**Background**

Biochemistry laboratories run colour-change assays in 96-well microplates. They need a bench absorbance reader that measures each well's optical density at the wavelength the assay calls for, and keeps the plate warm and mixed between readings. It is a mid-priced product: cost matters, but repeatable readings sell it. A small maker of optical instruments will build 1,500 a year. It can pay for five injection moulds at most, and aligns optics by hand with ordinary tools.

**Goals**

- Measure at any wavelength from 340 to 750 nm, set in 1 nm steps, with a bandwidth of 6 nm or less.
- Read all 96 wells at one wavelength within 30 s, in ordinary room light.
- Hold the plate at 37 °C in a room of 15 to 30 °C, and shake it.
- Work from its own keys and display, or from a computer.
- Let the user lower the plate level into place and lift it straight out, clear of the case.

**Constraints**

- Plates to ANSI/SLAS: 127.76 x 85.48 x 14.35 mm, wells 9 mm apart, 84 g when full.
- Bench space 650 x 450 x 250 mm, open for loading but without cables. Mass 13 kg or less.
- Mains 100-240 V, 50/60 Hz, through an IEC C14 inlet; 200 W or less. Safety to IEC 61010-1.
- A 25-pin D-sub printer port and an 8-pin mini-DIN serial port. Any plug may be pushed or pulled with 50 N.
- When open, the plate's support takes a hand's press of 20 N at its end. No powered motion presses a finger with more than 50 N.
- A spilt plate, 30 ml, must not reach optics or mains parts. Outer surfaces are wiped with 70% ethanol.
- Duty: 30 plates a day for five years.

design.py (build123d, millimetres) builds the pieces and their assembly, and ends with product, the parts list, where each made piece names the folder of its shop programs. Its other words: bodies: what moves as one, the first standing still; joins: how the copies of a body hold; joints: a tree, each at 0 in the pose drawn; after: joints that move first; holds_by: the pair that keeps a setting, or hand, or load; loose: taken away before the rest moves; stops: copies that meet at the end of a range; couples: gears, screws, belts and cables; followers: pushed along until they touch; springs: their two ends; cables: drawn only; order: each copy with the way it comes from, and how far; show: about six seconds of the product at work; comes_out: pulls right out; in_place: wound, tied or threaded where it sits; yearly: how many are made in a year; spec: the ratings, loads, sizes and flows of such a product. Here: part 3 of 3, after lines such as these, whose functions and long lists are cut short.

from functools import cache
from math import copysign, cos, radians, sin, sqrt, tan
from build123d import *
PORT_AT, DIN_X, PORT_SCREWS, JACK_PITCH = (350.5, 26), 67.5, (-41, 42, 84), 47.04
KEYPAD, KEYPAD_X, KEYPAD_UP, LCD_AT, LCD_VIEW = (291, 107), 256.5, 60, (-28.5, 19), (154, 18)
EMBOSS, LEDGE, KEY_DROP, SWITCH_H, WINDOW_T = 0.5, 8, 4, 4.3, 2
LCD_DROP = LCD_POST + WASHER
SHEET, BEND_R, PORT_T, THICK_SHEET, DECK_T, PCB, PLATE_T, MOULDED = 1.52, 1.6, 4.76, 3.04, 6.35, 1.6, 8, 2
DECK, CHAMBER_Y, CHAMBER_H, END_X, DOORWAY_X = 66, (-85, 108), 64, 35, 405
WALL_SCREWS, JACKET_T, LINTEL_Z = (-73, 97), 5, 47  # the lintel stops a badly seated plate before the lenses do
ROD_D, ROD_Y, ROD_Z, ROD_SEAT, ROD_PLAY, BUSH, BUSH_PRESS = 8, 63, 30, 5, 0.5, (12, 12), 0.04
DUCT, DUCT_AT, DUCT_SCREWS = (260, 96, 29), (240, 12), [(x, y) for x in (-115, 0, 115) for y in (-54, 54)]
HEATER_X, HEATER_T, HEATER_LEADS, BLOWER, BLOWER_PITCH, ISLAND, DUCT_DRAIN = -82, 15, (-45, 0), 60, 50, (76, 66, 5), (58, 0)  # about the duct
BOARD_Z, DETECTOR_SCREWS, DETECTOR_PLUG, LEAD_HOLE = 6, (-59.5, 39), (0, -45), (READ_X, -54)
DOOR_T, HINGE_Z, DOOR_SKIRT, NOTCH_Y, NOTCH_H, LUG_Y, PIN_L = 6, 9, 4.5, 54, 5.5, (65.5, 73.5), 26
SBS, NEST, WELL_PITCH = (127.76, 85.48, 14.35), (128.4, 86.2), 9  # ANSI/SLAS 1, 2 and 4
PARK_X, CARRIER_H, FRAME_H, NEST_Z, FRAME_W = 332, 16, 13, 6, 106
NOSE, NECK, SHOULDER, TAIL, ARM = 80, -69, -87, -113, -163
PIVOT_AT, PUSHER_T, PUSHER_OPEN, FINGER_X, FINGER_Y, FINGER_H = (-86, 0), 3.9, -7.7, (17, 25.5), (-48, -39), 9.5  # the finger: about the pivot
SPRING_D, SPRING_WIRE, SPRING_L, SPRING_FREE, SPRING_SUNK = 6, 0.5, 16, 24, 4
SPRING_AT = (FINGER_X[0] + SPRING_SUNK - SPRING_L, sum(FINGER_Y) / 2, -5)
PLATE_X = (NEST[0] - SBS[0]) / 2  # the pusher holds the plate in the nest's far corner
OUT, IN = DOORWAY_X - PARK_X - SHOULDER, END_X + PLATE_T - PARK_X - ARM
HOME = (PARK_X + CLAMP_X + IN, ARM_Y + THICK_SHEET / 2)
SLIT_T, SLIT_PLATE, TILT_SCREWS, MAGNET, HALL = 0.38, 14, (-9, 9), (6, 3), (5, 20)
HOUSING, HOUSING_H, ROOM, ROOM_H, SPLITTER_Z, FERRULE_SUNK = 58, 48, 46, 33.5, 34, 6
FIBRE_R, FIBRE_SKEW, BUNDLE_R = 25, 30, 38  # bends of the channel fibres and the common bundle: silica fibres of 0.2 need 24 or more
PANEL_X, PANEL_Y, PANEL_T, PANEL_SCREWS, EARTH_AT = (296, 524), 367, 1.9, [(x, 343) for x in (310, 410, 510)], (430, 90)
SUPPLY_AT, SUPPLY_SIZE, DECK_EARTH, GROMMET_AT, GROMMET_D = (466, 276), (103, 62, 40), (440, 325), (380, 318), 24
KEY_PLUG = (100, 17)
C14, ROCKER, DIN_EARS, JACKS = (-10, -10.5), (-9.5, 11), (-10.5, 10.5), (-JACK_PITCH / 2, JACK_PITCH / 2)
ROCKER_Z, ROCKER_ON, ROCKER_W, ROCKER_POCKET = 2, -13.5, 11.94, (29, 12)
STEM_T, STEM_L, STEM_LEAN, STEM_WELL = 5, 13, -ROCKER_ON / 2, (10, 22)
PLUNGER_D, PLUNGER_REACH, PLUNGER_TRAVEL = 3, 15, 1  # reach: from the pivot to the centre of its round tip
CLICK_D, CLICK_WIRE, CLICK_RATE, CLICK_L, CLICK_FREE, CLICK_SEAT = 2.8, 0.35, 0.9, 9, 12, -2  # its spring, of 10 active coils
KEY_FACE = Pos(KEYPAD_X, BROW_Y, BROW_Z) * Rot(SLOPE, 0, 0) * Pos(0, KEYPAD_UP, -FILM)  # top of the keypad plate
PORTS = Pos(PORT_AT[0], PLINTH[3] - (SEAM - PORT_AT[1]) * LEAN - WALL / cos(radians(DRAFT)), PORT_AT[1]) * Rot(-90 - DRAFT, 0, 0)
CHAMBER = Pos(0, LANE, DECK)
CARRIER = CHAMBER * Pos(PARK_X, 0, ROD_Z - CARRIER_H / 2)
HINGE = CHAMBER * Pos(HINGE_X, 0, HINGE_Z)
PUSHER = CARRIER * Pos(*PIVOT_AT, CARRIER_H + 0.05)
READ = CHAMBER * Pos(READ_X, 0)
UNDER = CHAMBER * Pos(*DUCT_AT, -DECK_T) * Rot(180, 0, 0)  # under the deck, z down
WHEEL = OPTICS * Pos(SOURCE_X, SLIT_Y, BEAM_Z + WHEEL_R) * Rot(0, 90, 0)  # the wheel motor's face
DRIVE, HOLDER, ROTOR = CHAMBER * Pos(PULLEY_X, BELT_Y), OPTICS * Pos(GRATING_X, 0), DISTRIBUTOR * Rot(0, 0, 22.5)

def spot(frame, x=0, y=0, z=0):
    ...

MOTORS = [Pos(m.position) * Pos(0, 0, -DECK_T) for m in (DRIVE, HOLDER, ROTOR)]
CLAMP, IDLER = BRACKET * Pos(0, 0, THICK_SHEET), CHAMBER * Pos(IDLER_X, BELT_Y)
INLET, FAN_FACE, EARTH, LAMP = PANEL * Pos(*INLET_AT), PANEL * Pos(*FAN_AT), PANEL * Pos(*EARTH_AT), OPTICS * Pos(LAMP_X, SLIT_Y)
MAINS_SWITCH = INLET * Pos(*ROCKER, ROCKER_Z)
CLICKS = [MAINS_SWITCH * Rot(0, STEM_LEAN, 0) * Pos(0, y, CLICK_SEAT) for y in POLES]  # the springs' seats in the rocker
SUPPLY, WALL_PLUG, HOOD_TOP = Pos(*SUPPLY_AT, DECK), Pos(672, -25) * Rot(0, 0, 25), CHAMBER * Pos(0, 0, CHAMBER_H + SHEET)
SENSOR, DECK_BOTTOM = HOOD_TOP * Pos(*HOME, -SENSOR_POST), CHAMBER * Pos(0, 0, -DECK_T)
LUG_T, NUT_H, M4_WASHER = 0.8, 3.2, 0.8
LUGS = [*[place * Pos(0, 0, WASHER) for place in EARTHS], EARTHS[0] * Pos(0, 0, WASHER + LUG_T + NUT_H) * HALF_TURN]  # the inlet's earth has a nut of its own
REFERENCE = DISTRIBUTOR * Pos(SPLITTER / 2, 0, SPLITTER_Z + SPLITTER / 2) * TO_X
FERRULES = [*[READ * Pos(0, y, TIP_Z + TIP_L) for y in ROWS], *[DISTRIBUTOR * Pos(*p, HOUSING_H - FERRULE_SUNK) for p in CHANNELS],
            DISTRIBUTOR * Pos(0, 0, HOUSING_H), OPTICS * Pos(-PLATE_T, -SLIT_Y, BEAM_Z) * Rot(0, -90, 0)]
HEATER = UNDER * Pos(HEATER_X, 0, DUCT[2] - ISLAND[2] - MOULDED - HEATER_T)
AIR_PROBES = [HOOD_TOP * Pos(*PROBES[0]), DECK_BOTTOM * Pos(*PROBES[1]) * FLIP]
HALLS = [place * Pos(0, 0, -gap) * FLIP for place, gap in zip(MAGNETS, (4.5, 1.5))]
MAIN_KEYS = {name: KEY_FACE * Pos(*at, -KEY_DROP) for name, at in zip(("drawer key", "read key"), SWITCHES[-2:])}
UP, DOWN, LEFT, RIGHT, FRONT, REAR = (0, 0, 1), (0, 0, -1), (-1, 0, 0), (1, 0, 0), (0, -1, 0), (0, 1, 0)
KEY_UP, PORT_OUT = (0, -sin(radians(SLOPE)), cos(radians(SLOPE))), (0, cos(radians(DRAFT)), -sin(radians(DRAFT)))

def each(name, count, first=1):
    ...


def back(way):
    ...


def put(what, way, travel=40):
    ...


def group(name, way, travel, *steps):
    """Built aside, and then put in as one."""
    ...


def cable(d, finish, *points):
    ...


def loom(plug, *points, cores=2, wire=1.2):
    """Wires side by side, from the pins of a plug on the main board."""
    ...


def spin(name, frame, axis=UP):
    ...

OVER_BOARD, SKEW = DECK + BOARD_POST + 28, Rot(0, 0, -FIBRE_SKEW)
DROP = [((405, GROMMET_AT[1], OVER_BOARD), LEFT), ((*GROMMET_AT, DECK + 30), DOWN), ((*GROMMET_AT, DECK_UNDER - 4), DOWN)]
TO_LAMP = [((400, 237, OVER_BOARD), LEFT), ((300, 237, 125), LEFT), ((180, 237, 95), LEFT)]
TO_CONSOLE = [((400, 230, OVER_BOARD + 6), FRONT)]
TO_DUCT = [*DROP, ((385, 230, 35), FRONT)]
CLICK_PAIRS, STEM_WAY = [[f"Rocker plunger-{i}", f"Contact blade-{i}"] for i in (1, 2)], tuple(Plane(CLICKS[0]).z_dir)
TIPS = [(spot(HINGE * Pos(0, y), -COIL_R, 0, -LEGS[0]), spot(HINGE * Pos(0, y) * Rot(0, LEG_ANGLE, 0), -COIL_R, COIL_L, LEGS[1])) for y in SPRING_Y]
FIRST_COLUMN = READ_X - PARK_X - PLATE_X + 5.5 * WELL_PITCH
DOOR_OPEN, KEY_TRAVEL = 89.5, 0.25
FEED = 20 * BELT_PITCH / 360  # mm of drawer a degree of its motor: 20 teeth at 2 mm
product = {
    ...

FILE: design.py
    "bodies": {
        "frame": ["Lower shell-1"],
        "carrier": ["Carrier-1", *each("Bush", 3), "Plate spring-1", "Pivot screw-1", "Belt bracket-1", *each("Bracket screw", 2), "Belt clamp-1", *each("Clamp screw", 2)],
        "plate": ["Microplate-1"], "pusher": ["Plate pusher-1"], "door": ["Door-1"], "idler": ["Idler-1"], "rocker": ["Mains rocker-1", *each("Rocker spring", 2)], "plug": ["Cord plug-1"],
        "drawer key": ["Key plunger-1"], "read key": ["Key plunger-2"], "pole 1": ["Rocker plunger-1"], "pole 2": ["Rocker plunger-2"],
        "drive": ["Motor shaft-1", "Pulley-1", "Set screw-1"],
        "grating": ["Motor shaft-2", "Grating holder-1", "Grating-1", "Magnet-1", "Set screw-2"],
        "rotor": ["Motor shaft-3", "Rotor-1", *each("Rotor mirror", 2), "Rotor lens-1", "Set screw-3"],
        "wheel": ["Wheel shaft-1", "Filter wheel-1", *each("Filter", 7), "Magnet-2", "Set screw-4"]},
    "joins": [[part, holder, how] for how, holder, parts in [
        ("glue", "Lower shell-1", each("Foot", 4)), ("press", "Upper shell-1", each("Insert", 7)), ("glue", "Upper shell-1", ["Keypad plate-1"]),
        ("glue", "Overlay-1", ["Keypad plate-1", "Window-1"]), ("press", "Keypad plate-1", each("Key standoff", 6) + each("Display standoff", 4)),
        ("solder", "Key board-1", each("Key switch", 2)), ("snap", "Deck-1", ["Grommet-1"]), ("press", "Rear panel-1", ["Earth stud-1"]), ("snap", "Rear panel-1", ["Mains inlet-1"]),
        ("press", "Hood-1", [*each("Sensor standoff", 2), "Lead sleeve-1"]), ("glue", "Hood-1", ["Air probe-1", "Jacket top-1", *each("Jacket side", 2)]),
        ("press", "Deck-1", ["Lead sleeve-2"]), ("glue", "Deck-1", ["Air probe-2"]),
        ("press", "Doorway-1", each("Hinge pin", 2)), ("press", "Carrier-1", each("Bush", 3)),
        ("glue", "Lower lens bar-1", each("Collecting lens", 8)), ("glue", "Upper lens bar-1", each("Channel lens", 8)),
        ("glue", "Source bracket-1", ["Source lens-1", "Hall sensor-2"]), ("glue", "Filter wheel-1", [*each("Filter", 7), "Magnet-2"]),
        ("glue", "Slit wall-1", ["Slit-1", "Fibre ferrule-10", "Hall sensor-1"]), ("glue", "Mirror wall-1", ["Concave mirror-1"]), ("glue", "Grating holder-1", ["Grating-1", "Magnet-1"]),
        ("glue", "Rotor-1", [*each("Rotor mirror", 2), "Rotor lens-1"]),
        ("glue", "Distributor-1", ["Beam splitter-1", "Reference photodiode-1", "Fibre ferrule-9"])] for part in parts],
    "joints": [
        {**spin("drive", DRIVE), "range": [IN / FEED, OUT / FEED]}, spin("idler", IDLER),
        # These turn all round. Wheel and grating find their magnets, then the grating its zero order, and the rotor the light of the first channel
        spin("grating", HOLDER), spin("rotor", ROTOR), spin("wheel", WHEEL, RIGHT),
        {"name": "drawer", "type": "slide", "on": "frame", "moves": "carrier", "at": spot(CHAMBER, PARK_X + TAIL, ROD_Y, ROD_Z), "axis": RIGHT, "range": [IN, OUT]},
        {**spin("door", HINGE, REAR), "range": [0, DOOR_OPEN]},
        {**spin("pusher", PUSHER), "on": "carrier", "range": [PUSHER_OPEN, 0]},  # without a plate it goes 2 degrees further, to its pocket's wall
        {"name": "plate", "type": "slide", "on": "carrier", "moves": "plate", "at": spot(CARRIER), "axis": UP, "range": [0, 30], "comes_out": True, "holds_by": "hand", "after": {"drive": OUT / FEED}},
        *[{"name": name, "type": "slide", "on": "frame", "moves": name, "at": spot(place), "axis": KEY_UP, "range": [-KEY_TRAVEL, 0]} for name, place in MAIN_KEYS.items()],
        {**spin("rocker", MAINS_SWITCH), "range": [ROCKER_ON, 0], "holds_by": CLICK_PAIRS[0]},
        *[{"name": f"pole {i}", "type": "slide", "on": "rocker", "moves": f"pole {i}", "at": spot(place, z=CLICK_L), "axis": STEM_WAY, "range": [-PLUNGER_TRAVEL, 0]}
          for i, place in enumerate(CLICKS, 1)],
        {"name": "plug", "type": "slide", "on": "frame", "moves": "plug", "at": spot(INLET, *C14), "axis": REAR, "range": [0, 25], "loose": True}],
    "stops": [{"joint": "plate", "at": 0, "between": ["Microplate-1", "Carrier-1"]},
              {"joint": "pusher", "at": 0, "between": ["Plate pusher-1", "Microplate-1"]}, {"joint": "pusher", "at": PUSHER_OPEN, "between": ["Plate pusher-1", "Carrier-1"]},
              {"joint": "drawer", "at": IN, "between": ["Carrier-1", "End wall-1"]}, {"joint": "drawer", "at": OUT, "between": ["Carrier-1", "Doorway-1"]},
              {"joint": "door", "at": 0, "between": ["Door-1", "Doorway-1"]}, {"joint": "door", "at": DOOR_OPEN, "between": ["Door-1", "Upper shell-1"]},
              {"joint": "rocker", "at": 0, "between": ["Mains rocker-1", "Mains inlet-1"]}, {"joint": "rocker", "at": ROCKER_ON, "between": ["Rocker plunger-1", "Fixed contact-1"]}],
    "couples": [{"follows": "drawer", "drive": "drive", "between": ["Belt bracket-1", "Pulley-1"], "belt": "Belt-1", "ratio": FEED},
                {"follows": "idler", "drive": "drive", "between": ["Idler-1", "Pulley-1"], "belt": "Belt-1"}],
    "followers": [{"joint": "door", "between": ["Door-1", "Carrier-1"], "toward": -1}, {"joint": "pusher", "between": ["Plate pusher-1", "Doorway-1"], "toward": 1},
                  *[{"joint": f"pole {i}", "between": pair, "toward": 1} for i, pair in enumerate(CLICK_PAIRS, 1)]],
    "springs": [*[{"copy": f"Door spring-{i + 1}", "from": ["frame", fixed], "to": ["door", moving]} for i, (fixed, moving) in enumerate(TIPS)],
                {"copy": "Plate spring-1", "from": ["carrier", spot(PUSHER, *SPRING_AT)], "to": ["pusher", spot(PUSHER * Pos(SPRING_AT), SPRING_L)]},
                *[{"copy": f"Rocker spring-{i}", "from": ["rocker", spot(place)], "to": [f"pole {i}", spot(place, z=CLICK_L)]} for i, place in enumerate(CLICKS, 1)]],
    "cables": [  # the first nine are fibre bundles, and carry light
        *[cable(1.2, "orange rubber", (spot(FERRULES[8 + i], z=8), UP), (spot(FERRULES[i] * SKEW, 0, FIBRE_R, 8 + FIBRE_R), spot(SKEW, *FRONT)),
                (spot(FERRULES[i], z=8), DOWN)) for i in range(8)],
        cable(2.5, "orange rubber", (spot(FERRULES[17], z=8), LEFT), (spot(FERRULES[17], BUNDLE_R, 0, 8 + BUNDLE_R), UP), (spot(FERRULES[17], 2 * BUNDLE_R, 0, 8), RIGHT),
              (spot(FERRULES[16], -BUNDLE_R, 0, 8 + BUNDLE_R), RIGHT), (spot(FERRULES[16], z=8), DOWN)),
        {"d": 7, "finish": "#b9b2a6 rubber", "through": [["plug", spot(INLET, *C14, -47), REAR], ["frame", (530, 445, 35), RIGHT], ["frame", (564, 395, 3.6), FRONT],
                                                         ["frame", (580, 305, 3.6), (0.4, -0.9, 0)], ["frame", (644, 190, 3.6), (0.25, -1, 0)], ["frame", (650, 58, 3.6), FRONT],
                                                         ["frame", spot(WALL_PLUG, z=10), (0.42, -0.9, 0)]]},
        cable(2.5, "brown rubber", (spot(INLET, 15, 0, 30), FRONT), ((532, 300, 90), FRONT), (spot(SUPPLY, SUPPLY_SIZE[0] / 2, 0, 20), LEFT)),
        cable(2.5, "blue rubber", (spot(INLET, 5, 0, 30), FRONT), ((526, 308, 90), FRONT), (spot(SUPPLY, SUPPLY_SIZE[0] / 2, 12, 20), LEFT)),
        cable(2.5, "green rubber", (spot(INLET, -20, 0, 30), FRONT), ((452, 338, 90), REAR), (spot(LUGS[0], 13, 0, LUG_T), REAR)),
        cable(2.5, "green rubber", (spot(LUGS[3], 13, 0, LUG_T), FRONT), (spot(LUGS[1], 9, 0, LUG_T), DOWN)),
        cable(2.5, "green rubber", (spot(LUGS[1], 13, 0, LUG_T), UP), (spot(SUPPLY, 20, SUPPLY_SIZE[1] / 2, 20), FRONT)),
        cable(2.5, "green rubber", (spot(LUGS[1], 11, 0, LUG_T), UP), ((410, 318, 90), LEFT), DROP[2], ((320, 335, 30), LEFT), (spot(LUGS[2], 13, 0, LUG_T), REAR)),
        *loom("supply", ((410, 295, OVER_BOARD), LEFT), ((385, 290, 115), DOWN), (spot(SUPPLY, -SUPPLY_SIZE[0] / 2, 14, 20), RIGHT), wire=2),
        *loom("drawer", *DROP, ((380, 250, 40), FRONT), ((320, 215, 40), LEFT), (spot(MOTORS[0], 21, 0, -25), LEFT), cores=4),
        *loom("grating", *DROP, ((330, 312, 38), LEFT), (spot(MOTORS[1], 21, 0, -25), LEFT), cores=4),
        *loom("rotor", *DROP, ((384, 290, 36), FRONT), (spot(MOTORS[2], 21, 0, -25), LEFT), cores=4),
        *loom("wheel", *TO_LAMP, ((114, 265, 115), REAR), (spot(WHEEL, 0, -14, -20), REAR), cores=4),
        *loom("lamp", *TO_LAMP, (spot(LAMP, 25, -20, 25), REAR), cores=3),
        *loom("grating home", *TO_LAMP, ((150, 262, 78), REAR), (spot(HALLS[0], z=HALL[1]), RIGHT), cores=3),
        *loom("wheel home", ((390, 332, OVER_BOARD), LEFT), ((140, 342, 105), LEFT), (spot(HALLS[1], z=HALL[1]), RIGHT), cores=3),
        *loom("fan", ((405, 325, OVER_BOARD), LEFT), ((386, 328, 120), DOWN), (spot(FAN_FACE, 45, -20, PANEL_T + 25), REAR)),
        *loom("heater", *TO_DUCT, ((300, 150, 20), LEFT), (spot(UNDER, HEATER_LEADS[0] + 10, 0, DUCT[2] + 10), LEFT), (spot(UNDER, *HEATER_LEADS, DUCT[2] + 3), UP),
              (spot(UNDER, *HEATER_LEADS, DUCT[2] - ISLAND[2] - 3), UP), (spot(HEATER, BLOWER / 2, 0, 5), LEFT), wire=2),
        *loom("blower", *TO_DUCT, ((300, 160, 20), LEFT), (spot(HEATER, BLOWER / 2, -20, HEATER_T + 13), LEFT)),
        *loom("air", *TO_DUCT, (spot(AIR_PROBES[1], z=3), UP)),
        *loom("detector", *TO_DUCT, ((395, 100, 35), FRONT), ((340, 58, 35), LEFT), (spot(CHAMBER, *LEAD_HOLE, -10), UP), (spot(CHAMBER, *LEAD_HOLE), UP),
              (spot(READ, *DETECTOR_PLUG, BOARD_Z), UP)),
        *loom("reference", ((386, 270, 118), DOWN), (spot(REFERENCE, z=HOUSING / 2), LEFT), (spot(REFERENCE, z=6), LEFT)),
        *loom("home", *TO_CONSOLE, ((200, 205, 148), LEFT), (spot(HOOD_TOP, *HOME, JACKET_T), DOWN), (spot(SENSOR), DOWN), cores=3),
        *loom("chamber", *TO_CONSOLE, (spot(AIR_PROBES[0], z=3), DOWN)),
        *loom("keys", *TO_CONSOLE, (spot(KEY_FACE, *KEY_PLUG, -KEY_DROP - PCB), KEY_UP)),
        *loom("display", *TO_CONSOLE, ((330, 110, 160), FRONT), (spot(KEY_FACE, 50, LCD_AT[1], -LCD_DROP - PCB), KEY_UP)),
        *loom("printer", *DROP, (spot(PORTS, z=-8), REAR)),
        *loom("serial", *DROP, (spot(PORTS, DIN_X, 0, -PORT_T - 12), REAR), cores=3)],
    "order": [
        {"put": ["Lower shell-1"]}, put(each("Foot", 4), DOWN),
        *group("ports", FRONT, 25, "Port plate-1", put("Printer socket-1", PORT_OUT), put(each("Jack screw", 2), PORT_OUT),
               *[put(what, back(PORT_OUT)) for what in ("Serial socket-1", each("Socket screw", 2), "Earth washer-3", "Earth lug-3", "Lug washer-2", "Earth screw-2")]),
        put(each("Port screw", 3), PORT_OUT),
        *group("chassis", UP, 130, "Deck-1", put("Grommet-1", UP), put(["Lead sleeve-2", "Air probe-2"], DOWN),
               *[put([f"Motor-{i}", f"Motor shaft-{i}"], DOWN) for i in (1, 2, 3)], put(each("Motor screw", 12), UP),
               *group("duct", DOWN, 40, "Duct-1", put("Heater-1", UP), put("Blower-1", DOWN), put(each("Blower screw", 4), UP)),
               put(each("Duct washer", 6), DOWN), put(each("Duct screw", 6), DOWN),
               put(each("Air box", 2), UP), put(each("Air box washer", 4), UP), put(each("Air box screw", 4), UP), put("Exhaust shield-1", UP), put(each("Shield screw", 2), UP),
               *group("detector", UP, 40, "Lower lens bar-1", put(each("Collecting lens", 8), UP), put("Detector board-1", DOWN), put(each("Detector screw", 2), DOWN)),
               put(each("Lens bar screw", 2), UP),
               put("Pulley-1", UP), put("Set screw-1", RIGHT, 10), put(["Idler hub-1", "Idler-1"], UP), put("Idler bolt-1", UP), put("Idler washer-1", DOWN), put("Idler nut-1", DOWN),
               {"put": ["Belt-1"], "in_place": "wound"},
               *group("guide", UP, 80, "End wall-1", put(each("Guide rod", 2), RIGHT),
                      *group("carrier", RIGHT, 260, "Carrier-1", put(each("Bush", 2), RIGHT, 20), put("Bush-3", LEFT),
                             *group("pusher", UP, 30, "Plate pusher-1", put("Plate spring-1", LEFT, 20)), put("Pivot screw-1", UP),
                             put("Belt bracket-1", REAR), put(each("Bracket screw", 2), REAR)),
                      put("Doorway-1", RIGHT), put("Door-1", RIGHT), put(each("Door spring", 2), DOWN), put("Hinge pin-1", FRONT), put("Hinge pin-2", REAR)),
               put(each("Mounting screw", 4), DOWN), {"put": ["Belt clamp-1"], "path": [(0, 5, 0), (0, 0, 70)]}, put(each("Clamp screw", 2), REAR),
               put("Microplate-1", UP, 60),
               *group("bridge", UP, 80, "Upper lens bar-1", put(each("Channel lens", 8), DOWN, 60)), put(each("Mounting screw", 2, 11), DOWN),
               *group("hood", UP, 90, "Hood-1", put(each("Sensor standoff", 2), UP), put("Lead sleeve-1", UP), put("Air probe-1", UP),
                      put("Home sensor-1", DOWN, 70), put(each("Sensor screw", 2), DOWN, 70), put("Jacket side-1", FRONT), put("Jacket side-2", REAR), put("Jacket top-1", UP)),
               put(each("Hood screw", 6), UP),
               *group("grating", UP, 40, "Grating holder-1", put("Magnet-1", LEFT), put("Grating-1", UP)), put("Set screw-2", RIGHT, 10),
               *group("slits", UP, 60, "Slit wall-1", put("Slit-1", RIGHT), put(["Fibre ferrule-10", "Hall sensor-1"], LEFT)),
               *group("mirror", UP, 60, "Mirror wall-1", put("Concave mirror-1", LEFT), put(each("Tilt screw", 2), RIGHT)),
               put(each("Mounting screw", 4, 5), DOWN), put("Monochromator cover-1", UP, 60), put(each("Cover screw", 4), UP),
               *group("source", UP, 90, "Source bracket-1", put("Source lens-1", RIGHT), put("Hall sensor-2", LEFT), put(["Wheel motor-1", "Wheel shaft-1"], LEFT), put(each("Wheel motor screw", 4), RIGHT),
                      *group("wheel", RIGHT, 30, "Filter wheel-1", put([*each("Filter", 7), "Magnet-2"], LEFT)), put("Set screw-4", UP)),
               put(each("Mounting screw", 2, 9), DOWN), put("Flash lamp-1", LEFT, 100), put(each("Lamp screw", 2), UP, 60),
               put("Rotor-1", UP), put("Set screw-3", (-cos(radians(22.5)), -sin(radians(22.5)), 0), 10), put(each("Rotor mirror", 2), UP), put("Rotor lens-1", UP),
               *group("distributor", UP, 60, "Distributor-1", put("Beam splitter-1", DOWN, 50), put("Reference photodiode-1", RIGHT), put(each("Fibre ferrule", 8), UP),
                      *[put(each("Fibre screw", 2, 2 * i + 1), way) for i, way in enumerate((RIGHT, REAR, LEFT, FRONT))]),
               put(each("Distributor screw", 2), UP, 60), put(["Fibre ferrule-9", *each("Channel ferrule", 8)], UP), put(each("Channel screw", 8), RIGHT),
               put("Power supply-1", UP), put(each("Supply screw", 4), DOWN), put("Earth washer-2", UP), put("Earth lug-2", UP), put("Lug washer-1", UP), put("Earth screw-1", UP),
               put(each("Board pillar", 4), UP), put("Main board-1", UP), put(each("Board screw", 4), UP),
               *group("panel", REAR, 50, "Rear panel-1", put("Earth stud-1", REAR), *[put(what, FRONT) for what in ("Earth washer-1", "Earth lug-1", "Earth nut-1", "Earth lug-4", "Earth nut-2")],
                      put(["Mains inlet-1", "Mains rocker-1", *each("Rocker spring", 2), *each("Rocker plunger", 2), *each("Contact blade", 2), *each("Fixed contact", 2)], REAR),
                      put("Fan-1", FRONT), put(each("Fan screw", 4), REAR)),
               put(each("Panel screw", 3), DOWN)),
        put(each("Deck washer", 6), DOWN, 70), put(each("Deck screw", 6), DOWN, 70),
        *group("cover", UP, 150, "Upper shell-1", put(each("Insert", 7), DOWN, 80),
               *group("keypad", KEY_UP, 40, "Keypad plate-1", put(each("Key standoff", 6) + each("Display standoff", 4), KEY_UP),
                      *group("keys", back(KEY_UP), 40, "Key board-1", *[put([f"Key switch-{i}", f"Key plunger-{i}"], KEY_UP) for i in (1, 2)]),
                      put(each("Key board screw", 6), back(KEY_UP)), put(each("Display washer", 4), back(KEY_UP)), put("Display-1", back(KEY_UP)),
                      put(each("Display screw", 4), back(KEY_UP)), put("Window-1", KEY_UP), put("Overlay-1", KEY_UP))),
        put(each("Case screw", 7), DOWN, 130), put("Cord plug-1", REAR), put("Wall plug-1", UP)],
    "show": [{"light": True, "seconds": 0.3}, {"move": {"drive": OUT / FEED}, "seconds": 1.5}, {"move": {"plate": 30}, "seconds": 0.6}, {"move": {"plate": 0}, "seconds": 0.6},
             {"move": {"drive": FIRST_COLUMN / FEED, "grating": 18, "wheel": 90}, "seconds": 1.5},
             {"move": {"drive": (FIRST_COLUMN - 11 * WELL_PITCH) / FEED, "rotor": 1440}, "seconds": 1.5, "steady": True}],
    "spec": {
        "size": [None, None, 216], "grams": 11200,
        "volts": 230, "watts": 140, "hot": {"Heater-1": 90},  # it takes 90 to 250 V, and 90 C is the air at the heater's thermostat
        "mates": [["Carrier-1", "SBS nest"], ["Microplate-1", "SBS plate"], ["Microplate-1", "wells 96"], ["Upper lens bar-1", "pitch 9"], ["Lower lens bar-1", "pitch 9"]],
        "wetted": ["Microplate-1"], "meets": ["water"], "range_c": [15, 45],
        "work": [{"drive": "drive", "by": "motor", "out": "drawer", "travel": OUT - IN, "newtons": 10, "rated": 150}],  # running, at the current that its driver is set to: 24 N on a finger
        "acts": [
            {"act": "switch on", "joint": "rocker", "from": 0, "to": ROCKER_ON, "grip": "Mains rocker-1", "at": spot(INLET * Pos(*ROCKER), 10, 0, -5.9), "hold": "Lower shell-1",
             "by": [*each("Rocker spring", 2), *CLICK_PAIRS], "curve": [[0, 5.6], [-2, 5.3], [-4.5, 2.7], [-STEM_LEAN, 0.8], [-9, -0.9], [-11.5, -2.6], [ROCKER_ON, -2.8]], "source": "worked"},
            # The finger is on the overlay, and sinks it 0.2 before it meets the plunger
            *[{"act": "key press", "joint": name, "from": 0, "to": -KEY_TRAVEL, "grip": f"Key plunger-{i + 1}", "at": spot(place, z=SWITCH_H), "hold": "Lower shell-1",
               "by": ["the bought switch's dome", "the embossed film over it"], "curve": [[0, 1.7], [-0.15, 4.6], [-0.2, 4.4], [-KEY_TRAVEL, 5.6]], "source": "worked"}
              for i, (name, place) in enumerate(MAIN_KEYS.items())],
            {"act": "plate in nest", "joint": "plate", "from": 30, "to": 0, "grip": "Microplate-1", "at": spot(CARRIER, PLATE_X, -40.75, NEST_Z + 9), "hold": "Lower shell-1",
             "by": ["its weight"], "curve": [[30, -0.55], [0, -0.55]], "source": "worked"},
            {"act": "lift plate out", "joint": "plate", "from": 0, "to": 30, "grip": "Microplate-1", "at": spot(CARRIER, PLATE_X, -40.75, NEST_Z + 9), "hold": "Lower shell-1",
             "by": ["its weight"], "curve": [[0, 0.55], [30, 0.55]], "source": "worked"},
            # After a jam; a flat blade starts it
            {"act": "open flap by hand", "joint": "door", "from": 0, "to": 85, "grip": "Door-1", "at": spot(HINGE, 0, 0, CHAMBER_H - HINGE_Z), "hold": "Lower shell-1",
             "by": each("Door spring", 2), "curve": [[0, 0.4], [45, 0.4], [85, 0.65]], "source": "worked"}]},
}
